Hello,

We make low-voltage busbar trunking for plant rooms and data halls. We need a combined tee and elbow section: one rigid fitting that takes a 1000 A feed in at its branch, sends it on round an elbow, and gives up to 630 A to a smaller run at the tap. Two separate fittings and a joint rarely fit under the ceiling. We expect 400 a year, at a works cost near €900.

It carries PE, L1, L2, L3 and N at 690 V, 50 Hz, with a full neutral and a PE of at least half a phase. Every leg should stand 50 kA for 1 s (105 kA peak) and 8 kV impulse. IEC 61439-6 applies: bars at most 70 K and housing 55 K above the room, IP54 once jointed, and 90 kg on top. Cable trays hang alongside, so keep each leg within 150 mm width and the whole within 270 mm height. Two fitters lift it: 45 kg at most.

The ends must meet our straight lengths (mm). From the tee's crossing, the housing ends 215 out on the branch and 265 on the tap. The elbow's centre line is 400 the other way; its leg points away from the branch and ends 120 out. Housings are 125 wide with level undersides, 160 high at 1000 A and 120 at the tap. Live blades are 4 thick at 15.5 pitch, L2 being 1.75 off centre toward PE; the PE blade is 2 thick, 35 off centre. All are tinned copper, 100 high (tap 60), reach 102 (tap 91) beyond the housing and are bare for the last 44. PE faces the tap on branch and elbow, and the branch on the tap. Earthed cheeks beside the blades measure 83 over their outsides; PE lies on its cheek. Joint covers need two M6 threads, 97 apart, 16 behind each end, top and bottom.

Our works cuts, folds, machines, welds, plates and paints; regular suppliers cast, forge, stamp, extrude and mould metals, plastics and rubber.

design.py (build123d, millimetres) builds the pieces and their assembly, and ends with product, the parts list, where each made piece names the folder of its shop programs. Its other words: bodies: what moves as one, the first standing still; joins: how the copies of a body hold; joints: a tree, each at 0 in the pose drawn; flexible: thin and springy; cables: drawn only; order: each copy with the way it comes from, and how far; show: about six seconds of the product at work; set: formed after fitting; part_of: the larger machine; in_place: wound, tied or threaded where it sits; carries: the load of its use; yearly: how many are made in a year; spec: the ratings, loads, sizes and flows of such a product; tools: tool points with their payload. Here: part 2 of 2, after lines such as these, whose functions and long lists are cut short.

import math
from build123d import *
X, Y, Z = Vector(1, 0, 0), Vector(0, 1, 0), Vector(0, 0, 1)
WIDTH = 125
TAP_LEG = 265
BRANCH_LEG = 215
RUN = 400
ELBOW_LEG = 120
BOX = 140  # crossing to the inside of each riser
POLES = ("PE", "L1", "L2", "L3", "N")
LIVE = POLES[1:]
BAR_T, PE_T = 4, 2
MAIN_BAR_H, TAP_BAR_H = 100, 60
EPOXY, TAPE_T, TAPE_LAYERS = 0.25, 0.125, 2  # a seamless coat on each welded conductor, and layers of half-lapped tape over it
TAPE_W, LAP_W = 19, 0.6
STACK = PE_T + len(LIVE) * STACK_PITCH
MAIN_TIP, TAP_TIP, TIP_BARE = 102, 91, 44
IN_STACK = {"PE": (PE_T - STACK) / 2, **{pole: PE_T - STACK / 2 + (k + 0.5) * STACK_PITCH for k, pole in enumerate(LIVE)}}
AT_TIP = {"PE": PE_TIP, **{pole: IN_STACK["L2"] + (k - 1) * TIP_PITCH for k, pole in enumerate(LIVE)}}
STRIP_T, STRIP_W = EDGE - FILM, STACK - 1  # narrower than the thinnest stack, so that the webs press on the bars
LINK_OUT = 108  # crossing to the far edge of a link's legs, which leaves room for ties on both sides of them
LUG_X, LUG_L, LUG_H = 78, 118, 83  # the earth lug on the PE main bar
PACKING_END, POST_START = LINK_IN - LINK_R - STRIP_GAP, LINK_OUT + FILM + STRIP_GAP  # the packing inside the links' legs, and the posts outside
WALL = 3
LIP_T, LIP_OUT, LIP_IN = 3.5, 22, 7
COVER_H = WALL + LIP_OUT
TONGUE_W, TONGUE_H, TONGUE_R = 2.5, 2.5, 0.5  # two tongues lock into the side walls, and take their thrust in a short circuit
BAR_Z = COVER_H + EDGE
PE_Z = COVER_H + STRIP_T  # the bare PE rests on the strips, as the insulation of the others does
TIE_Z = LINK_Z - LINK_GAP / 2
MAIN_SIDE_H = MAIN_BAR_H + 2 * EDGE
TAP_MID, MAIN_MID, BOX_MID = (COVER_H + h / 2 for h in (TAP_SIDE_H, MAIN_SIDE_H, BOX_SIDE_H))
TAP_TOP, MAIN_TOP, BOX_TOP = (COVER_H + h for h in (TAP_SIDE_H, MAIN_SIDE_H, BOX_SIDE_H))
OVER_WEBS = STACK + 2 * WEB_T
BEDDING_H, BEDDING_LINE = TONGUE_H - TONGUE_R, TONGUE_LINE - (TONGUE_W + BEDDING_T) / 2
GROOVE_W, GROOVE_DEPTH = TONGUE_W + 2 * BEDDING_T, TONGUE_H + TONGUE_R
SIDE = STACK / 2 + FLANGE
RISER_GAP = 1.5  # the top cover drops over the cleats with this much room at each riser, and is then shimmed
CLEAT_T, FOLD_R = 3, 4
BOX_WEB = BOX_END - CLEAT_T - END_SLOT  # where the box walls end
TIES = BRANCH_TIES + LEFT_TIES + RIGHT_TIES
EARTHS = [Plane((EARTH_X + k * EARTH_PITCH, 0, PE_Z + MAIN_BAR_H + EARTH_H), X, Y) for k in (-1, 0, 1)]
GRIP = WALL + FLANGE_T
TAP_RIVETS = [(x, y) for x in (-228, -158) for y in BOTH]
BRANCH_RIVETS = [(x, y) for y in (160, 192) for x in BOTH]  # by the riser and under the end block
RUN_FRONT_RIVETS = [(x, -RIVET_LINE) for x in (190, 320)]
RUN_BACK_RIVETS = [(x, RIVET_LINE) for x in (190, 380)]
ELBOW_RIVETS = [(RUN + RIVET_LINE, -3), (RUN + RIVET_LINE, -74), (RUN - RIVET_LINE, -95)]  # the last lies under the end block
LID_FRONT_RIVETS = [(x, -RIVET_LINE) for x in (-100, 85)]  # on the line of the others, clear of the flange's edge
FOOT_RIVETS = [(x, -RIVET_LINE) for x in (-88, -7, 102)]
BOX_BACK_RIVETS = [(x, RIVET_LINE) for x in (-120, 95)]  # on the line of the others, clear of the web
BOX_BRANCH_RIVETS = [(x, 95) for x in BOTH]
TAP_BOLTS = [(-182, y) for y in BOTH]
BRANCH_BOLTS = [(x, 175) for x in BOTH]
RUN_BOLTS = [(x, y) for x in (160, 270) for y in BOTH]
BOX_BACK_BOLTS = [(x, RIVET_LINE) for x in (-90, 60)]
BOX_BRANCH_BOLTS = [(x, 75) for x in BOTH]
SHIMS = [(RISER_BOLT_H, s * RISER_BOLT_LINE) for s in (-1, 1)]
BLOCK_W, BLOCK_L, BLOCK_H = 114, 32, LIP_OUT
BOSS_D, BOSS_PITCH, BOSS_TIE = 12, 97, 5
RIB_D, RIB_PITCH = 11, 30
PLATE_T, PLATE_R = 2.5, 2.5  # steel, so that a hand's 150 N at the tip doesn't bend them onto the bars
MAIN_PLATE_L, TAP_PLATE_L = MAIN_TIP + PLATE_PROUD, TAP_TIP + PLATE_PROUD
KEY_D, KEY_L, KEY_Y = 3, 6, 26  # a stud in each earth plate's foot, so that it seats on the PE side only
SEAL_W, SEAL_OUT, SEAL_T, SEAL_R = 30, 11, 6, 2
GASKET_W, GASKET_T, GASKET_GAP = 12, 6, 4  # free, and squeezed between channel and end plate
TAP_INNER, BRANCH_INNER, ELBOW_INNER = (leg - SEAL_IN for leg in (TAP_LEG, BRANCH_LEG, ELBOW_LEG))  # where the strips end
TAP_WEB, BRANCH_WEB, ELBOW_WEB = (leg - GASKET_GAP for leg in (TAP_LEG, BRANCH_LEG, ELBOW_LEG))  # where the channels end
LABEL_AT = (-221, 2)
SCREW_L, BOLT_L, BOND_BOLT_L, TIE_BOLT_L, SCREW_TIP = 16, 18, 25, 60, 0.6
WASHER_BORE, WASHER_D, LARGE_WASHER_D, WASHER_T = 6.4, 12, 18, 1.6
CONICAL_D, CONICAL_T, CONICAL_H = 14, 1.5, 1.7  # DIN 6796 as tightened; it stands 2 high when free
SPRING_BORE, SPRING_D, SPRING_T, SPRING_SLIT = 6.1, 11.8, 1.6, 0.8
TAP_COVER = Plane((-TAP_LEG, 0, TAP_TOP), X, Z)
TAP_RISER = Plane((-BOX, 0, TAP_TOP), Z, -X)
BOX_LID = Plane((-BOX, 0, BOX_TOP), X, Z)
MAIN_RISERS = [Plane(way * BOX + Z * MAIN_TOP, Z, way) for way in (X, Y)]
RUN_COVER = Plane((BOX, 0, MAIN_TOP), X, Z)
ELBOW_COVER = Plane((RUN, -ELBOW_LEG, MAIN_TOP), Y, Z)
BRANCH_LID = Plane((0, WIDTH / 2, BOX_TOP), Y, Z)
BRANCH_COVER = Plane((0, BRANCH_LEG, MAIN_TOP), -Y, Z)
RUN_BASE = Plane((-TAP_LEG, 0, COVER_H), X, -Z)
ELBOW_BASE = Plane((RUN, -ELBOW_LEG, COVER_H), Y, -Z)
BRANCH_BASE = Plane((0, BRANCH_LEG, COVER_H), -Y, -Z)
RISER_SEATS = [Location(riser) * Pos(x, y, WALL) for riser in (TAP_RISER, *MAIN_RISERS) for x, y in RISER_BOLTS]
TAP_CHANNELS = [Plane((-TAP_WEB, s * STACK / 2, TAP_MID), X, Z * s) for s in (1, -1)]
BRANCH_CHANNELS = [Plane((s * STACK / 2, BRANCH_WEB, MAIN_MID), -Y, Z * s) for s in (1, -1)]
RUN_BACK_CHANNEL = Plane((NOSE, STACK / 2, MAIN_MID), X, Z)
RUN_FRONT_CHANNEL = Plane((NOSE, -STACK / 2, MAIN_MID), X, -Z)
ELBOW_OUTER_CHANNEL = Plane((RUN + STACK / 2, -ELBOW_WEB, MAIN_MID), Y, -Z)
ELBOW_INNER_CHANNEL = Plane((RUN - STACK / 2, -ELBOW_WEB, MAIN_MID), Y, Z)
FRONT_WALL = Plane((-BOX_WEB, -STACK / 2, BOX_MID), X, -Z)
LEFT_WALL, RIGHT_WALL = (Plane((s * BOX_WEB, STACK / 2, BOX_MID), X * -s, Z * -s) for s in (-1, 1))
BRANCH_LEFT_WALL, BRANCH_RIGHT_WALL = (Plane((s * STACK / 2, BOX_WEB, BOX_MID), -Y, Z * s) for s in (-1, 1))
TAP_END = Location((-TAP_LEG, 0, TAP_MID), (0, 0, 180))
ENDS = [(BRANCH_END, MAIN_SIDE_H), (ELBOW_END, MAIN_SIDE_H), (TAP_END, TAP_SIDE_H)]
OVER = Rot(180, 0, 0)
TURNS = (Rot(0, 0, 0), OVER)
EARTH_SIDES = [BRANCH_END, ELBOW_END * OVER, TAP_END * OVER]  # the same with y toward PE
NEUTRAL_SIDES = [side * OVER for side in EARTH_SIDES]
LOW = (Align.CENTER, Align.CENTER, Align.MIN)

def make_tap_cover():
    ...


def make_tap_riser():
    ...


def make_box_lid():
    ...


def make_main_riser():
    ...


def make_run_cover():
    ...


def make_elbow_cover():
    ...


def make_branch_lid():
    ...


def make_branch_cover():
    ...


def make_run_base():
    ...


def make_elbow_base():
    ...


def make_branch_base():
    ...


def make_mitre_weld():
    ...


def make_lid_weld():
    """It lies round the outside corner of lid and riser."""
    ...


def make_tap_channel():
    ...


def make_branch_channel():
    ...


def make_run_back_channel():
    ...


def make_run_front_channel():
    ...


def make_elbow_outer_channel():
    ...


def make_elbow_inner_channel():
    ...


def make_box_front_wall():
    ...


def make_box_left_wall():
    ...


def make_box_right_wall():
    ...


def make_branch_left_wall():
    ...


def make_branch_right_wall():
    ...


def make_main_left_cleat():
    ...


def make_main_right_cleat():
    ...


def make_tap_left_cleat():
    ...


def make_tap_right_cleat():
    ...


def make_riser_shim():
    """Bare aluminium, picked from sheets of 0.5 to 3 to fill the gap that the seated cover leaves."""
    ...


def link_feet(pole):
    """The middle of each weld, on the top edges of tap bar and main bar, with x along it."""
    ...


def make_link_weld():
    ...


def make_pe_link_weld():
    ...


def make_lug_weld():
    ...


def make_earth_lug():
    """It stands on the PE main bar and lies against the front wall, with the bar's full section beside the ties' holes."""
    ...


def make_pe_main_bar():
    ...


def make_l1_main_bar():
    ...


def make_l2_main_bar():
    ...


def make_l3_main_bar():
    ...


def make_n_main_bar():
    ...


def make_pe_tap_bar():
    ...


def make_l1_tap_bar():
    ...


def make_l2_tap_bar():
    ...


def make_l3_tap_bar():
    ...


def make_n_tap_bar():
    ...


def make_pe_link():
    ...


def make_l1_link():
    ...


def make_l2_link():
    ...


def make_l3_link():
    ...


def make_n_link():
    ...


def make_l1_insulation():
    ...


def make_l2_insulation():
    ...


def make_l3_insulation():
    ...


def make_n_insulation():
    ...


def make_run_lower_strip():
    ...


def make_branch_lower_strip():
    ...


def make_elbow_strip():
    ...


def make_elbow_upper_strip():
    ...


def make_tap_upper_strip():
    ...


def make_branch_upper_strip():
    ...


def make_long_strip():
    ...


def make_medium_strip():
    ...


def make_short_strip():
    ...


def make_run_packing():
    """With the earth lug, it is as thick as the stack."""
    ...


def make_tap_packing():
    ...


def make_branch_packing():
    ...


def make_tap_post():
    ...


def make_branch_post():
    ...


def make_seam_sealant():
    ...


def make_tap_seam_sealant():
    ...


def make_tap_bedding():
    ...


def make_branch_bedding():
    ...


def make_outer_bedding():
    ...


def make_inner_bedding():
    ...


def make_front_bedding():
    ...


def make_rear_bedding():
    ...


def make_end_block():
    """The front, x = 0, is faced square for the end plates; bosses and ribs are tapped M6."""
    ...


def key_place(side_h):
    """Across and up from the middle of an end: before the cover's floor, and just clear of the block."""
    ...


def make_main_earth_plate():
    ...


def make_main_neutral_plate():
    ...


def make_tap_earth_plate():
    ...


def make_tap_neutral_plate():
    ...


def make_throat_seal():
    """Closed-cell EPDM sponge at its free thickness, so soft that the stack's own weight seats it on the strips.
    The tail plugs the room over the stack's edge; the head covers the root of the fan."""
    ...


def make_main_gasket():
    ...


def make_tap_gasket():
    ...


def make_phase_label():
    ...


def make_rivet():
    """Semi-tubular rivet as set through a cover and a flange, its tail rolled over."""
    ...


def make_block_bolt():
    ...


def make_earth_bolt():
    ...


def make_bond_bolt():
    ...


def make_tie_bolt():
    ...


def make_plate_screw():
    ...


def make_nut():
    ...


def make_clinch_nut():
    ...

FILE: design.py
def make_key_stud():
    with BuildPart() as part:
        Cylinder(KEY_D / 2, KEY_L, align=LOW)
        chamfer(part.edges().sort_by(Axis.Z)[-1], SCREW_TIP / 2)
    return part.part


def plain_washer(outside):
    with BuildPart() as part:
        Cylinder(outside / 2, WASHER_T, align=LOW)
        Hole(WASHER_BORE / 2)
    return part.part


def make_washer():
    return plain_washer(WASHER_D)


def make_large_washer():
    return plain_washer(LARGE_WASHER_D)


def make_conical_washer():
    """It keeps the earth joints and the ties tight while metal and film settle."""
    bore, rim, dish = WASHER_BORE / 2, CONICAL_D / 2, CONICAL_H - CONICAL_T
    with BuildPart() as part:
        with BuildSketch(Plane.XZ):
            Polygon((bore, dish), (rim, 0), (rim, CONICAL_T), (bore, CONICAL_H), align=None)
        revolve()
    return part.part


def make_spring_washer():
    with BuildPart() as part:
        with BuildSketch():
            Circle(SPRING_D / 2)
            Circle(SPRING_BORE / 2, mode=Mode.SUBTRACT)
            Rectangle(SPRING_D, SPRING_SLIT, align=(Align.MIN, Align.CENTER), mode=Mode.SUBTRACT)
        extrude(amount=SPRING_T)
    return part.part


# ---- Places of the repeated pieces. At each end the upper copy comes first, then the lower.
MAIN_RIVETS = BRANCH_RIVETS + RUN_FRONT_RIVETS + RUN_BACK_RIVETS + ELBOW_RIVETS
REAR_RIVETS = BOX_BACK_RIVETS + BOX_BRANCH_RIVETS


def under_base(points):
    return [Location((x, y, COVER_H - WALL), (180, 0, 0)) for x, y in points]


def over_cover(z, points):
    return [Location((x, y, z + WALL)) for x, y in points]


def in_grooves(top, *starts):
    """The upper and then the lower groove of each wall; starts: where it begins in the plan, and its heading."""
    deep = TONGUE_H - BEDDING_H / 2
    return [Location((x, y, z), (0, 0, heading)) for x, y, heading in starts for z in (top - deep, COVER_H + deep)]


RIVET_AT = [*under_base(TAP_RIVETS + MAIN_RIVETS + REAR_RIVETS + FOOT_RIVETS),
            *over_cover(TAP_TOP, TAP_RIVETS), *over_cover(MAIN_TOP, MAIN_RIVETS), *over_cover(BOX_TOP, REAR_RIVETS + LID_FRONT_RIVETS)]
BLOCK_AT = [end * turn * Pos(0, 0, side_h / 2 + WALL + BLOCK_H / 2) for end, side_h in ENDS for turn in TURNS]
SEAL_AT = [end * turn * Pos(0, 0, side_h / 2 - (STRIP_T + SEAL_T) / 2) for end, side_h in ENDS for turn in TURNS]
GASKET_AT = [end * turn * Pos(-GASKET_GAP, STACK / 2) for end, _ in ENDS for turn in TURNS]
MITRE_WELD_AT = [Location((RUN, 0, MAIN_MID), (0, 0, 45)) * turn * Pos(0, 0, MAIN_SIDE_H / 2 + WALL) for turn in TURNS]
LID_WELD_AT = [Rot(0, 0, leg) * Pos(0, -BOX - WALL, BOX_TOP + WALL) for leg in (90, -90, 180)]
BARS, PE_BARS = Location((0, 0, BAR_Z)), Location((0, 0, PE_Z))
LUG_AT = PE_BARS * Pos(LUG_X, IN_STACK["PE"], MAIN_BAR_H)
CLINCH_AT = [Location(bolt.offset(PE_T - STACK / 2)) for bolt in EARTHS]
KEY_AT = [side * Location((PLATE_T, *key_place(side_h)), (0, -90, 0)) for side, (_, side_h) in zip(EARTH_SIDES, ENDS)]
SHIM_AT = [Location(riser) * Pos(x, y, -RISER_GAP) for riser in (TAP_RISER, *MAIN_RISERS) for x, y in SHIMS]
RUN_WAY, BRANCH_WAY, TAP_WAY = (Rot(0, 0, angle) for angle in (0, 90, 180))  # x outward from the crossing
MAIN_WAYS = (RUN_WAY, BRANCH_WAY)
TAP_BEDDING_AT = in_grooves(TAP_TOP, *[(-TAP_WEB, s * BEDDING_LINE, 0) for s in (1, -1)])
BRANCH_BEDDING_AT = in_grooves(MAIN_TOP, *[(s * BEDDING_LINE, BOX, 90) for s in (1, -1)])
OUTER_BEDDING_AT, INNER_BEDDING_AT = (in_grooves(MAIN_TOP, (BOX, s * BEDDING_LINE, 0)) for s in (1, -1))
FRONT_BEDDING_AT = in_grooves(BOX_TOP, (-BOX_WEB, -BEDDING_LINE, 0))
REAR_BEDDING_AT = in_grooves(BOX_TOP, (-BOX_WEB, BEDDING_LINE, 0), (BEDDING_LINE, BOX_WEB, -90))

# The face under each washer, with z toward the head or nut
BOLT_SEATS = [block * Location((-BLOCK_L / 2, s * BOSS_PITCH / 2, -BLOCK_H / 2 - WALL), (180, 0, 0)) for block in BLOCK_AT for s in (1, -1)]
SCREW_SEATS = [block * Location((PLATE_T, s * RIB_PITCH / 2, 0), (0, 90, 0)) for block in BLOCK_AT for s in (1, -1)]
FOOT_SEATS = under_base(TAP_BOLTS + BRANCH_BOLTS + RUN_BOLTS + BOX_BACK_BOLTS + BOX_BRANCH_BOLTS)
BOND_GRIPS = [(FOOT_SEATS, GRIP), (RISER_SEATS, WALL + RISER_GAP + CLEAT_T)]
BOND_SEATS = [seat for seats, _ in BOND_GRIPS for seat in seats]
BOND_NUT_SEATS = [seat * Pos(0, 0, -grip) * OVER for seats, grip in BOND_GRIPS for seat in seats]
THROUGH_CLEATS = [max(abs(tie.origin.X), tie.origin.Y) > POST_START for tie in TIES]
TIE_GRIPS = [OVER_WEBS + 2 * CLEAT_T * outer for outer in THROUGH_CLEATS]
TIE_NUT_SEATS = [Location(tie.offset(grip / 2)) for tie, grip in zip(TIES, TIE_GRIPS)]
TIE_SEATS = [Location(tie.offset(-grip / 2)) * OVER for tie, grip in zip(TIES, TIE_GRIPS)]
EARTH_SEATS = [Location(bolt.offset(-OVER_WEBS / 2)) * OVER for bolt in EARTHS]
NUT_SEATS = TIE_NUT_SEATS + BOND_NUT_SEATS
WASHER_SEATS = BOLT_SEATS + SCREW_SEATS + BOND_SEATS + TIE_SEATS + NUT_SEATS
SPRING_WASHER_SEATS = BOLT_SEATS + SCREW_SEATS
CONICAL_WASHER_SEATS = NUT_SEATS + EARTH_SEATS
ON_WASHER, ON_SPRING_WASHER, ON_CONICAL_WASHER = (Pos(0, 0, WASHER_T + h) for h in (0, SPRING_T, CONICAL_H))

if __name__ == "__main__":
    main_riser, tap_channel, branch_channel = make_main_riser(), make_tap_channel(), make_branch_channel()
    end_block, main_earth_plate, main_neutral_plate = make_end_block(), make_main_earth_plate(), make_main_neutral_plate()
    throat_seal, main_gasket, tap_gasket, mitre_weld = make_throat_seal(), make_main_gasket(), make_tap_gasket(), make_mitre_weld()
    main_left_cleat, main_right_cleat, main_sealant = make_main_left_cleat(), make_main_right_cleat(), make_seam_sealant()
    tap_bedding, branch_bedding, outer_bedding = make_tap_bedding(), make_branch_bedding(), make_outer_bedding()
    inner_bedding, front_bedding, rear_bedding = make_inner_bedding(), make_front_bedding(), make_rear_bedding()
    rivet, washer, spring_washer = make_rivet(), make_washer(), make_spring_washer()
    large_washer, conical_washer = make_large_washer(), make_conical_washer()
    block_bolt, plate_screw, earth_bolt, tie_bolt, nut = make_block_bolt(), make_plate_screw(), make_earth_bolt(), make_tie_bolt(), make_nut()
    lid_weld, link_weld, pe_link_weld, riser_shim = make_lid_weld(), make_link_weld(), make_pe_link_weld(), make_riser_shim()
    bond_bolt, clinch_nut, key_stud = make_bond_bolt(), make_clinch_nut(), make_key_stud()
    assembly = Compound(children=[
        Location(RUN_BASE) * make_run_base(),  # Run base-1
        Location(ELBOW_BASE) * make_elbow_base(),  # Elbow base-1
        Location(BRANCH_BASE) * make_branch_base(),  # Branch base-1
        Location(TAP_COVER) * make_tap_cover(),  # Tap cover-1
        Location(TAP_RISER) * make_tap_riser(),  # Tap riser-1
        Location(BOX_LID) * make_box_lid(),  # Box lid-1
        *[Location(seat) * main_riser for seat in MAIN_RISERS],  # Main riser
        Location(RUN_COVER) * make_run_cover(),  # Run cover-1
        Location(ELBOW_COVER) * make_elbow_cover(),  # Elbow cover-1
        Location(BRANCH_LID) * make_branch_lid(),  # Branch lid-1
        Location(BRANCH_COVER) * make_branch_cover(),  # Branch cover-1
        *[place * mitre_weld for place in MITRE_WELD_AT],  # Mitre weld
        *[place * lid_weld for place in LID_WELD_AT],  # Lid weld
        *[Location(seat) * tap_channel for seat in TAP_CHANNELS],  # Tap channel
        *[Location(seat) * branch_channel for seat in BRANCH_CHANNELS],  # Branch channel
        Location(RUN_BACK_CHANNEL) * make_run_back_channel(),  # Run back channel-1
        Location(RUN_FRONT_CHANNEL) * make_run_front_channel(),  # Run front channel-1
        Location(ELBOW_OUTER_CHANNEL) * make_elbow_outer_channel(),  # Elbow outer channel-1
        Location(ELBOW_INNER_CHANNEL) * make_elbow_inner_channel(),  # Elbow inner channel-1
        Location(FRONT_WALL) * make_box_front_wall(),  # Box front wall-1
        Location(LEFT_WALL) * make_box_left_wall(),  # Box left wall-1
        Location(RIGHT_WALL) * make_box_right_wall(),  # Box right wall-1
        Location(BRANCH_LEFT_WALL) * make_branch_left_wall(),  # Branch left wall-1
        Location(BRANCH_RIGHT_WALL) * make_branch_right_wall(),  # Branch right wall-1
        *[way * Pos(0, 0, BOX_MID) * main_left_cleat for way in MAIN_WAYS],  # Main left cleat
        *[way * Pos(0, 0, BOX_MID) * main_right_cleat for way in MAIN_WAYS],  # Main right cleat
        TAP_WAY * Pos(0, 0, BOX_MID) * make_tap_left_cleat(),  # Tap left cleat-1
        TAP_WAY * Pos(0, 0, BOX_MID) * make_tap_right_cleat(),  # Tap right cleat-1
        *[place * riser_shim for place in SHIM_AT],  # Riser shim
        PE_BARS * make_pe_main_bar(),  # PE main bar-1
        PE_BARS * make_pe_link(),  # PE link-1
        PE_BARS * make_pe_tap_bar(),  # PE tap bar-1
        BARS * make_l1_main_bar(),  # L1 main bar-1
        BARS * make_l1_link(),  # L1 link-1
        BARS * make_l1_tap_bar(),  # L1 tap bar-1
        BARS * make_l1_insulation(),  # L1 insulation-1
        BARS * make_l2_main_bar(),  # L2 main bar-1
        BARS * make_l2_link(),  # L2 link-1
        BARS * make_l2_tap_bar(),  # L2 tap bar-1
        BARS * make_l2_insulation(),  # L2 insulation-1
        BARS * make_l3_main_bar(),  # L3 main bar-1
        BARS * make_l3_link(),  # L3 link-1
        BARS * make_l3_tap_bar(),  # L3 tap bar-1
        BARS * make_l3_insulation(),  # L3 insulation-1
        BARS * make_n_main_bar(),  # N main bar-1
        BARS * make_n_link(),  # N link-1
        BARS * make_n_tap_bar(),  # N tap bar-1
        BARS * make_n_insulation(),  # N insulation-1
        *[BARS * foot * link_weld for pole in LIVE for foot in link_feet(pole)],  # Link weld
        *[PE_BARS * foot * pe_link_weld for foot in link_feet("PE")],  # PE link weld
        LUG_AT * make_earth_lug(),  # Earth lug-1
        LUG_AT * make_lug_weld(),  # Lug weld-1
        Location((-TAP_INNER, 0, COVER_H)) * make_run_lower_strip(),  # Run lower strip-1
        Location((0, BRANCH_INNER, COVER_H), (0, 0, -90)) * make_branch_lower_strip(),  # Branch lower strip-1
        Location((RUN, -ELBOW_INNER, COVER_H), (0, 0, 90)) * make_elbow_strip(),  # Elbow strip-1
        Location((RUN, -ELBOW_INNER, MAIN_TOP - STRIP_T), (0, 0, 90)) * make_elbow_upper_strip(),  # Elbow upper strip-1
        Location((BOX, 0, MAIN_TOP - STRIP_T)) * make_long_strip(),  # Long strip-1
        Location((-LINK_OUT, 0, BOX_TOP - STRIP_T)) * make_medium_strip(),  # Medium strip-1
        Location((0, LINK_OUT, BOX_TOP - STRIP_T), (0, 0, -90)) * make_short_strip(),  # Short strip-1
        Location((-TAP_INNER, 0, TAP_TOP - STRIP_T)) * make_tap_upper_strip(),  # Tap upper strip-1
        Location((0, BRANCH_INNER, MAIN_TOP - STRIP_T), (0, 0, -90)) * make_branch_upper_strip(),  # Branch upper strip-1
        Location((0, PE_T / 2, TIE_Z)) * make_run_packing(),  # Run packing-1
        TAP_WAY * Pos(0, 0, TIE_Z) * make_tap_packing(),  # Tap packing-1
        TAP_WAY * Pos(0, 0, TIE_Z) * make_tap_post(),  # Tap post-1
        BRANCH_WAY * Pos(0, 0, TIE_Z) * make_branch_packing(),  # Branch packing-1
        BRANCH_WAY * Pos(0, 0, TIE_Z) * make_branch_post(),  # Branch post-1
        *[way * Pos(0, 0, COVER_H) * main_sealant for way in MAIN_WAYS],  # Seam sealant
        TAP_WAY * Pos(0, 0, COVER_H) * make_tap_seam_sealant(),  # Tap seam sealant-1
        *[place * tap_bedding for place in TAP_BEDDING_AT],  # Tap bedding
        *[place * branch_bedding for place in BRANCH_BEDDING_AT],  # Branch bedding
        *[place * outer_bedding for place in OUTER_BEDDING_AT],  # Outer bedding
        *[place * inner_bedding for place in INNER_BEDDING_AT],  # Inner bedding
        *[place * front_bedding for place in FRONT_BEDDING_AT],  # Front bedding
        *[place * rear_bedding for place in REAR_BEDDING_AT],  # Rear bedding
        *[place * end_block for place in BLOCK_AT],  # End block
        *[side * main_earth_plate for side in EARTH_SIDES[:2]],  # Main earth plate
        *[side * main_neutral_plate for side in NEUTRAL_SIDES[:2]],  # Main neutral plate
        EARTH_SIDES[2] * make_tap_earth_plate(),  # Tap earth plate-1
        NEUTRAL_SIDES[2] * make_tap_neutral_plate(),  # Tap neutral plate-1
        *[place * throat_seal for place in SEAL_AT],  # Throat seal
        *[place * main_gasket for place in GASKET_AT[:4]],  # Main gasket
        *[place * tap_gasket for place in GASKET_AT[4:]],  # Tap gasket
        Location((*LABEL_AT, TAP_TOP + WALL)) * make_phase_label(),  # Phase label-1
        *[place * rivet for place in RIVET_AT],  # Rivet
        *[place * clinch_nut for place in CLINCH_AT],  # Clinch nut
        *[place * key_stud for place in KEY_AT],  # Key stud
        *[seat * washer for seat in WASHER_SEATS],  # Washer
        *[seat * ON_WASHER * spring_washer for seat in SPRING_WASHER_SEATS],  # Spring washer
        *[seat * large_washer for seat in EARTH_SEATS],  # Large washer
        *[seat * ON_WASHER * conical_washer for seat in CONICAL_WASHER_SEATS],  # Conical washer
        *[seat * ON_SPRING_WASHER * block_bolt for seat in BOLT_SEATS],  # Block bolt
        *[seat * ON_SPRING_WASHER * plate_screw for seat in SCREW_SEATS],  # Plate screw
        *[seat * ON_CONICAL_WASHER * earth_bolt for seat in EARTH_SEATS],  # Earth bolt
        *[seat * ON_WASHER * bond_bolt for seat in BOND_SEATS],  # Bond bolt
        *[seat * ON_WASHER * tie_bolt for seat in TIE_SEATS],  # Tie bolt
        *[seat * ON_CONICAL_WASHER * nut for seat in NUT_SEATS],  # Nut
    ])


# ---- The product


def made(names, material, finish):
    return {name: {"folder": name.lower().replace(" ", "_"), "material": material, "finish": finish} for name in names}


def put(copies, way, travel):
    return {"put": [copies] if isinstance(copies, str) else copies, "from": [round(v) for v in way], "travel": travel}


def press_in(copy, way, entry=Z * 200, clear=2):
    """It comes from entry, clear of the film or gasket on the side that way points away from, and is then pushed home."""
    return {"put": [copy], "path": [[round(v) for v in move] for move in (way * clear, entry)]}


def set_wall(copy, way, clear=2):
    """It comes down clear of the film, is pushed home just above the base's tongue."""
    return {"put": [copy], "path": [[round(v) for v in move] for move in (Z * GROOVE_DEPTH, way * clear, Z * 200)]}


def cleat_step(copy, way):
    """It comes down beside the wall, and passes in over the base's lip."""
    return {"put": [copy], "path": [[round(v) for v in move] for move in (way * 10, Z * LIP_IN, way * 15, Z * 200)]}


WASHERS = {"Washer": WASHER_SEATS, "Spring washer": SPRING_WASHER_SEATS, "Large washer": EARTH_SEATS, "Conical washer": CONICAL_WASHER_SEATS}
SEATS = {**WASHERS, "Nut": NUT_SEATS, "Block bolt": BOLT_SEATS, "Plate screw": SCREW_SEATS, "Earth bolt": EARTH_SEATS, "Tie bolt": TIE_SEATS,
         "Bond bolt": BOND_SEATS}


def fasten(name, seats, travel=20, aside=()):
    """The washers and then the screw or nut, on seats that face one way; aside: the way on out from between the covers."""
    path = [[round(v) for v in move] for move in (Plane(seats[0]).z_dir * travel, *aside)]
    return [{"put": [f"{kind}-{SEATS[kind].index(seat) + 1}" for seat in seats], "path": path}
            for kind in (*WASHERS, name) if seats[0] in SEATS[kind]]


def facing(places, way):
    return [place for place in places if Plane(place).z_dir == way]


def rivet_step(way):
    """All rivets whose heads face that way."""
    return put([f"Rivet-{RIVET_AT.index(place) + 1}" for place in facing(RIVET_AT, way)], way, 30)


def tie_steps(outer):
    """The ties by the crossing, or those through the cleats; they are tightened to 5 N m against their packing."""
    heads, nuts = ([seat for seat, cleated in zip(seats, THROUGH_CLEATS) if cleated == outer] for seats in (TIE_SEATS, TIE_NUT_SEATS))
    return [step for way in (X, Y) for step in (*fasten("Tie bolt", facing(heads, -way), 190), *fasten("Nut", facing(nuts, way), 150))]


def off_wall(place):
    """The way from the nearer leg's axis out to that place."""
    x, y, _ = place.position
    return X * math.copysign(1, x) if y > SIDE else Y * math.copysign(1, y)


def bond_steps(way):
    """All bond bolts whose heads face that way; their nuts come in from the side."""
    nuts = facing(BOND_NUT_SEATS, -way)
    sides = [(side, [seat for seat in nuts if off_wall(seat) == side]) for side in (X, -X, Y, -Y)]
    return [*fasten("Bond bolt", facing(BOND_SEATS, way), 30), *[step for side, seats in sides if seats for step in fasten("Nut", seats, aside=[side * 200])]]


def shim_step(k):
    """It goes in behind the riser's inner lip, and then sideways into the gap."""
    side, inward = off_wall(SHIM_AT[k]), -Plane(SHIM_AT[k]).z_dir
    return {"put": [f"Riser shim-{k + 1}"], "path": [[round(v) for v in move] for move in (side * 16, inward * 10, side * 200)]}


def block_steps(side):
    """The three end blocks above (0) or below (1), bolted through their covers."""
    blocks = range(side, len(BLOCK_AT), 2)
    return [put([f"End block-{k + 1}" for k in blocks], Plane(TURNS[side]).z_dir, 130),
            *[step for k in blocks for step in fasten("Block bolt", BOLT_SEATS[2 * k:2 * k + 2], aside=[Plane(BLOCK_AT[k]).x_dir * 130])]]


def end_steps(k):
    """Gaskets and plates of one end."""
    end = ENDS[k][0]
    size, n = ("Tap", 0) if end is TAP_END else ("Main", k)
    return [*[put(f"{size} gasket-{2 * n + side + 1}", Plane(end * turn).y_dir, 70) for side, turn in enumerate(TURNS)],
            {"group": f"earth plate {k + 1}", "steps": [{"put": [EARTH_PLATES[k]]}, put(f"Key stud-{k + 1}", Plane(end).x_dir, 10)]},
            press_in(f"@earth plate {k + 1}", Plane(end).x_dir, Plane(EARTH_SIDES[k]).y_dir * 70, KEY_L - PLATE_T + 0.5),
            press_in(f"{size} neutral plate-{n + 1}", Plane(end).x_dir, Plane(NEUTRAL_SIDES[k]).y_dir * 70),
            *fasten("Plate screw", SCREW_SEATS[4 * k:4 * k + 4])]


def link_welds(pole):
    """The welds on its tap bar and on its main bar."""
    kind, before = ("Link weld", 2 * LIVE.index(pole)) if pole in LIVE else ("PE link weld", 0)
    return [f"{kind}-{before + 1}", f"{kind}-{before + 2}"]


def conductor_steps(pole):
    steps = [{"put": [f"{pole} link-1"]}, put(link_welds(pole), -Z, 20), put(f"{pole} main bar-1", -Z, 60), put(f"{pole} tap bar-1", -Z, 60)]
    if pole in LIVE:
        return [*steps, {"put": [f"{pole} insulation-1"], "in_place": "wound"}]
    return [*steps, put("Lug weld-1", Z, 20), put("Earth lug-1", Z, 100)]


PAINT = "#bdb695 paint"
BASES = ["Run base", "Elbow base", "Branch base"]
COVERS = ["Tap cover", "Tap riser", "Box lid", "Main riser", "Run cover", "Elbow cover", "Branch lid", "Branch cover"]
CHANNELS = ["Tap channel", "Branch channel", "Run back channel", "Run front channel", "Elbow outer channel", "Elbow inner channel"]
BOX_WALLS = ["Box front wall", "Box left wall", "Box right wall", "Branch left wall", "Branch right wall"]
CLEATS = [f"{size} {hand} cleat" for size in ("Main", "Tap") for hand in ("left", "right")]
CLEAT_SIDES = {"Main left cleat-1": Y, "Main right cleat-1": -Y, "Main left cleat-2": -X, "Main right cleat-2": X,
               "Tap left cleat-1": -Y, "Tap right cleat-1": Y}
COPPER = [f"{pole} {kind}" for kind in ("main bar", "tap bar", "link") for pole in POLES]
END_PLATES = [f"{size} {side} plate" for size in ("Main", "Tap") for side in ("earth", "neutral")]
EARTH_PLATES = ["Main earth plate-1", "Main earth plate-2", "Tap earth plate-1"]
STRIPS = ["Run lower strip", "Branch lower strip", "Elbow strip", "Elbow upper strip", "Tap upper strip", "Branch upper strip",
          "Long strip", "Medium strip", "Short strip"]
UPPER_STRIPS = ["Elbow upper strip-1", "Long strip-1", "Tap upper strip-1", "Branch upper strip-1", "Medium strip-1", "Short strip-1"]
SEALS = [f"Throat seal-{k + 1}" for k in range(len(SEAL_AT))]
PACKINGS = ["Run packing", "Tap packing", "Branch packing", "Tap post", "Branch post"]
SEALANTS = ["Seam sealant-1", "Seam sealant-2", "Tap seam sealant-1"]
FRONT, LEFT, RIGHT, BRANCH_LEFT, BRANCH_RIGHT = (f"{name}-1" for name in BOX_WALLS)

# TIG seams: the mitres of the housing, and the feet of links and lug on the edges of their bars.
# The housing's mitres that are dressed flush are drawn as they lie before welding.
# The box's two corner groups are welded with ER4643, then solution-treated, straightened and aged again before they are painted
WELDS = [
    ("Run base-1", "Elbow base-1"), ("Run base-1", "Branch base-1"),
    ("Box lid-1", "Tap riser-1"), ("Tap riser-1", "Tap cover-1"),
    ("Box lid-1", "Main riser-1"), ("Main riser-1", "Run cover-1"), ("Run cover-1", "Elbow cover-1"),
    ("Box lid-1", "Branch lid-1"), ("Branch lid-1", "Main riser-2"), ("Main riser-2", "Branch cover-1"),
    ("Mitre weld-1", "Run cover-1"), ("Mitre weld-1", "Elbow cover-1"), ("Mitre weld-2", "Run base-1"), ("Mitre weld-2", "Elbow base-1"),
    ("Lid weld-1", "Box lid-1"), ("Lid weld-1", "Main riser-1"), ("Lid weld-2", "Box lid-1"), ("Lid weld-2", "Tap riser-1"),
    ("Lid weld-3", "Branch lid-1"), ("Lid weld-3", "Main riser-2"),
    ("Run back channel-1", "Elbow outer channel-1"), ("Run front channel-1", "Elbow inner channel-1"), (LEFT, BRANCH_LEFT), (RIGHT, BRANCH_RIGHT),
    *[(weld, f"{pole} {piece}-1") for pole in POLES for weld, bar in zip(link_welds(pole), ("tap bar", "main bar")) for piece in ("link", bar)],
    ("Lug weld-1", "PE main bar-1"), ("Lug weld-1", "Earth lug-1"),
]
TAP_SIDES, BRANCH_SIDES = ([f"{name}-1", f"{name}-2"] for name in CHANNELS[:2])
RUN_SIDES, ELBOW_SIDES = ["Run back channel-1", "Run front channel-1"], ["Elbow outer channel-1", "Elbow inner channel-1"]
# Each bedding lies between the groove of a wall and the tongue of a cover, first above and then below. The walls' thrust presses it,
# and nothing counts on its bond. The flanges lie bare on the covers, metal to metal, and rivets and bolts hold them down.
BEDDINGS = {
    "Tap bedding": (TAP_SIDES, ["Tap cover-1", "Run base-1"]),
    "Branch bedding": (BRANCH_SIDES, ["Branch cover-1", "Branch base-1"]),
    "Outer bedding": (RUN_SIDES[:1], ["Run cover-1", "Run base-1"]),
    "Inner bedding": (RUN_SIDES[1:], ["Run cover-1", "Run base-1"]),
    "Front bedding": ([FRONT], ["Box lid-1", "Run base-1"]),
    "Rear bedding": ([LEFT, RIGHT], ["Box lid-1", "Run base-1"]),
}
BEDDED = {f"{name}-{k + 1}": lap for name, (walls, covers) in BEDDINGS.items() for k, lap in enumerate((a, b) for a in walls for b in covers)}
BONDS = [
    ("Run lower strip-1", "Run base-1"), ("Branch lower strip-1", "Branch base-1"), ("Elbow strip-1", "Elbow base-1"),
    ("Tap packing-1", "Run lower strip-1"),
    *[(copy, "L2 insulation-1") for copy in (*UPPER_STRIPS, *SEALS, "Run packing-1", "Branch packing-1", "Tap post-1", "Branch post-1")],
    *zip(SEALANTS, (FRONT, BRANCH_LEFT, FRONT)), *zip(SEALANTS, (RIGHT, BRANCH_RIGHT, LEFT)),
    *zip(SEALANTS, ("Main riser-1", "Main riser-2", "Tap riser-1")),
    ("Main gasket-1", "Branch channel-2"), ("Main gasket-2", "Branch channel-1"),
    ("Main gasket-3", "Elbow outer channel-1"), ("Main gasket-4", "Elbow inner channel-1"),
    ("Tap gasket-1", "Tap channel-2"), ("Tap gasket-2", "Tap channel-1"),
    ("Phase label-1", "Tap cover-1"),
]

product = {
    "name": "Sandwich busway tee and elbow section",
    "yearly": 400,
    "part_of": "busbar trunking run",
    "pieces": {
        **made(BASES + COVERS + CHANNELS[:2], "aluminium 6063-T6", PAINT),
        **made(CHANNELS[2:], "aluminium 6061-T6", PAINT),  # 6063 would be too soft beside the elbow's corner welds
        **made(BOX_WALLS, "aluminium 6061-T6", PAINT),  # the inner ties stand beside the corners' welds, where 6063 would be too soft
        **made(CLEATS, "aluminium 5052-H32", PAINT),
        **made(["Riser shim"], "aluminium 5052-H32", "aluminium"),
        **made(COPPER + ["Earth lug"], "copper OFHC", "tin"),  # Cu-OF of EN 13601, which stays sound beside a weld
        **made(STRIPS + PACKINGS, "GPO-3 laminate", "#9c3a2e plastic"),
        **made(["Seam sealant", "Tap seam sealant"], "silicone", "#b3ad90 rubber"),
        **made(BEDDINGS, "cast epoxy", "grey plastic"),  # a toughened, filled paste for 120 C, gunned into the grooves
        **made(["End block"], "aluminium A380", "#8e867b paint"),
        **made(END_PLATES, "structural steel S355", "zinc steel"),
        **made(["Throat seal"], "foam", "#5d6065 rubber"),  # EPDM sponge
        **made(["Main gasket", "Tap gasket"], "foam", "dark grey rubber"),  # EPDM sponge
        **made(["Phase label"], "polyester film", "white plastic"),
        **{f"{pole} insulation": {"bought": f"polyester insulating film, class B: tape {TAPE_T} x {TAPE_W} and sheet {TAPE_T}, two lapped layers on the epoxy coat of {pole}",
                                  "material": "polyester film", "finish": "#e6e1cf plastic", "grams": 270, "flexible": True} for pole in LIVE},
        **{name: {"bought": "copper filler rod ERCu, 2.4 mm, dressed flush", "material": "copper", "finish": "tin", "grams": grams}
           for name, grams in (("Link weld", 5), ("PE link weld", 2), ("Lug weld", 4))},
        **{name: {"bought": "aluminium filler rod ER5356, 2.4 mm, as laid", "material": "aluminium 5083", "finish": PAINT, "grams": grams}
           for name, grams in (("Mitre weld", 4), ("Lid weld", 3))},  # AlMg5
        "Rivet": {"bought": "semi-tubular rivet 3/16 x 13/32 in, oval head, ASME B18.7, stainless steel", "material": "stainless steel 304",
                  "finish": "#d6d1bf paint", "grams": 1.7, "set": True},  # touched up with paint once it is set
        "Washer": {"bought": "ISO7089 M6"},
        "Spring washer": {"bought": "spring washer DIN 127 B6", "material": "spring steel", "finish": "zinc steel", "grams": 0.9},
        "Large washer": {"bought": "large washer ISO 7093-1 size 6", "material": "mild steel S235", "finish": "zinc steel", "grams": 2.8},
        "Conical washer": {"bought": "conical washer DIN 6796 size 6", "material": "spring steel", "finish": "zinc steel", "grams": 1.4},
        "Block bolt": {"bought": f"ISO4017 M6x{BOLT_L}"},
        "Plate screw": {"bought": f"ISO4762 M6x{SCREW_L}", "finish": "zinc steel"},
        "Earth bolt": {"bought": f"ISO4017 M6x{BOLT_L}"},
        "Bond bolt": {"bought": f"ISO4017 M6x{BOND_BOLT_L}"},
        "Tie bolt": {"bought": f"ISO4017 M6x{TIE_BOLT_L}"},
        "Nut": {"bought": "ISO4032 M6"},
        "Clinch nut": {"bought": "CLINCH M6"},
        "Key stud": {"bought": f"STUD M{KEY_D}x{KEY_L}"},
    },
    "bodies": {"fitting": []},
    "joins": [
        *[[a, b, "weld"] for a, b in WELDS],
        *[[a, b, "glue"] for a, lap in BEDDED.items() for b in lap],
        *[[a, b, "glue"] for a, b in BONDS],
        *[[f"Clinch nut-{k + 1}", "Earth lug-1", "press"] for k in range(len(EARTHS))],
        *[[f"Key stud-{k + 1}", plate, "press"] for k, plate in enumerate(EARTH_PLATES)],
    ],
    # Nothing in the fitting moves or is driven.
    "joints": [],
    # Supply: 690 V, three phases, N and PE, 1000 A from the joint pack at the branch end. The bars are the whole circuit:
    # each main bar goes on to the elbow end, and its link and tap bar take up to 630 A of that to the left end.
    # Faults: all three legs are built for 50 kA and its 105 kA peak. The run bears it for 1 s; the tap bears 9e8 A2s, which is 30 kA for 1 s
    # or 50 kA for 0.36 s, so one breaker upstream that clears within 0.3 s protects both. The 630 A breaker that the tap feeds limits its load.
    # Earth: three bolts from outside draw the lug of the PE main bar onto the front wall. Bond bolts lead on over bare faces,
    # from the box walls' cleats to the top cover, and from the rear walls and the channels to the base; screws bond the blocks and end plates.
    # At each end the joint pack also clamps the PE tip to its earth plate.
    "cables": [],
    # The six weldments of the housing are coated, and each conductor is tinned and the live ones epoxy-coated, before anything is laid in or wound on
    "order": [
        {"put": ["Run base-1"]},
        put("Elbow base-1", -Y, 130),
        put("Mitre weld-2", -Z, 30),
        put("Branch base-1", Y, 30),
        {"group": "top cover", "steps": [
            {"put": ["Box lid-1"]},
            put("Branch lid-1", Y, 30),
            put("Tap riser-1", -X, 40),
            put("Main riser-1", X, 40),
            put("Main riser-2", Y, 40),
            put("Tap cover-1", -X, 40),
            put("Run cover-1", X, 40),
            put("Branch cover-1", Y, 40),
            put("Elbow cover-1", -Y, 130),
            put(["Mitre weld-1", "Lid weld-1", "Lid weld-2", "Lid weld-3"], Z, 30),
        ]},
        {"group": "outer side", "steps": [{"put": ["Run back channel-1"]}, put("Elbow outer channel-1", X, 40)]},
        {"group": "inner side", "steps": [{"put": ["Run front channel-1"]}, put("Elbow inner channel-1", -Y, 40)]},
        {"group": "left corner", "steps": [{"put": [LEFT]}, put(BRANCH_LEFT, Y, 40)]},
        {"group": "right corner", "steps": [{"put": [RIGHT]}, put(BRANCH_RIGHT, Y, 40)]},
        *[{"group": f"{pole} conductor", "steps": conductor_steps(pole)} for pole in POLES],
        put(["Run lower strip-1", "Branch lower strip-1", "Elbow strip-1"], Z, 20),
        put(SEALS[1::2], Z, 20),
        # The conductors are seated on the strips, and the jig's clamps hold their tips down until the top cover is riveted
        *[put(f"@{pole} conductor", Z, 200) for pole in POLES],
        put([f"Clinch nut-{k + 1}" for k in range(len(EARTHS))], Y, 30),  # with a hand squeezer, now that the live bars have passed the lug
        press_in("Tap packing-1", -Y, clear=30),
        put("Branch packing-1", X, 80),
        put("Run packing-1", Y, 30),
        put(["Tap post-1", "Branch post-1"], Z, 130),
        {"put": list(BEDDED)[1::2], "in_place": "poured"},
        set_wall("@left corner", Y - X),
        set_wall("@right corner", X + Y),
        set_wall(FRONT, -Y),
        *tie_steps(outer=False),
        *fasten("Earth bolt", EARTH_SEATS, 50),
        *[set_wall(copy, way) for copy, way in zip(TAP_SIDES + BRANCH_SIDES, (Y, -Y, X, -X))],
        set_wall("@outer side", X + Y),
        set_wall("@inner side", -Y),
        rivet_step(-Z),
        *bond_steps(-Z),
        # The seams are filled and inspected in the open; cleats and top cover go on while the sealant is wet
        {"put": SEALANTS, "in_place": "poured"},
        *[cleat_step(copy, way) for copy, way in CLEAT_SIDES.items()],
        *tie_steps(outer=True),
        *[put(copy, Z, 140) for copy in UPPER_STRIPS],
        put(SEALS[::2], Z, 20),
        {"put": list(BEDDED)[::2], "in_place": "poured"},
        put("@top cover", Z, 150),
        rivet_step(Z),
        *[shim_step(k) for k in range(len(SHIM_AT))],
        *[step for way in (-X, Y, X) for step in bond_steps(way)],
        *block_steps(0),
        *block_steps(1),
        *[step for k in range(len(ENDS)) for step in end_steps(k)],
        put("Phase label-1", Z, 30),
    ],
    "show": [],
    "carries": [{"on": ["Run cover-1"], "newtons": 900}],  # the heavy mechanical load of IEC 61439-6, 90 kg
    "spec": {
        "size": [TAP_PLATE_L + TAP_LEG + RUN + WIDTH / 2, BRANCH_LEG + ELBOW_LEG + 2 * MAIN_PLATE_L, BOX_TOP + COVER_H],
        "grams": 32000,
        "volts": 690, "amps": 1000, "hz": 50, "ka": 50, "bil_kv": 8, "watts_lost": 160, "cooling": "AN",  # the tap has 630 A
        "ip": "IP54",  # with the joint packs and their covers on
        # No fluid, but the magnetic push on the walls at the 105 kA peak: behind the main bars, and behind the narrower tap bars and links.
        # It is given for the whole of each wall, though it acts only where the copper lies
        "loads": [*[{"in": wall, "bar": 6} for wall in (*RUN_SIDES, *ELBOW_SIDES, *BRANCH_SIDES, RIGHT)],
                  *[{"in": wall, "bar": 16} for wall in (*TAP_SIDES, FRONT, LEFT, BRANCH_LEFT, BRANCH_RIGHT)]],
        # Joint ends are each maker's own; IEC 61439-6 gives them no sizes
        "mates": [
            ["L2 main bar-1", "busway joint end 1000 A", [AT_TIP["L2"], BRANCH_LEG + MAIN_TIP, MAIN_MID], [0, 1, 0]],
            ["L2 main bar-1", "busway joint end 1000 A", [RUN + AT_TIP["L2"], -ELBOW_LEG - MAIN_TIP, MAIN_MID], [0, -1, 0]],
            ["L2 tap bar-1", "busway joint end 630 A", [-TAP_LEG - TAP_TIP, -AT_TIP["L2"], TAP_MID], [-1, 0, 0]],
        ],
        # With the three joint packs drawn out, it is lifted in webbing slings under its legs
        "swap": {"pull": [0, 0, 1], "grip": "Run base-1", "release": "joint pack bolts", "live": False, "tools": True},
    },
}
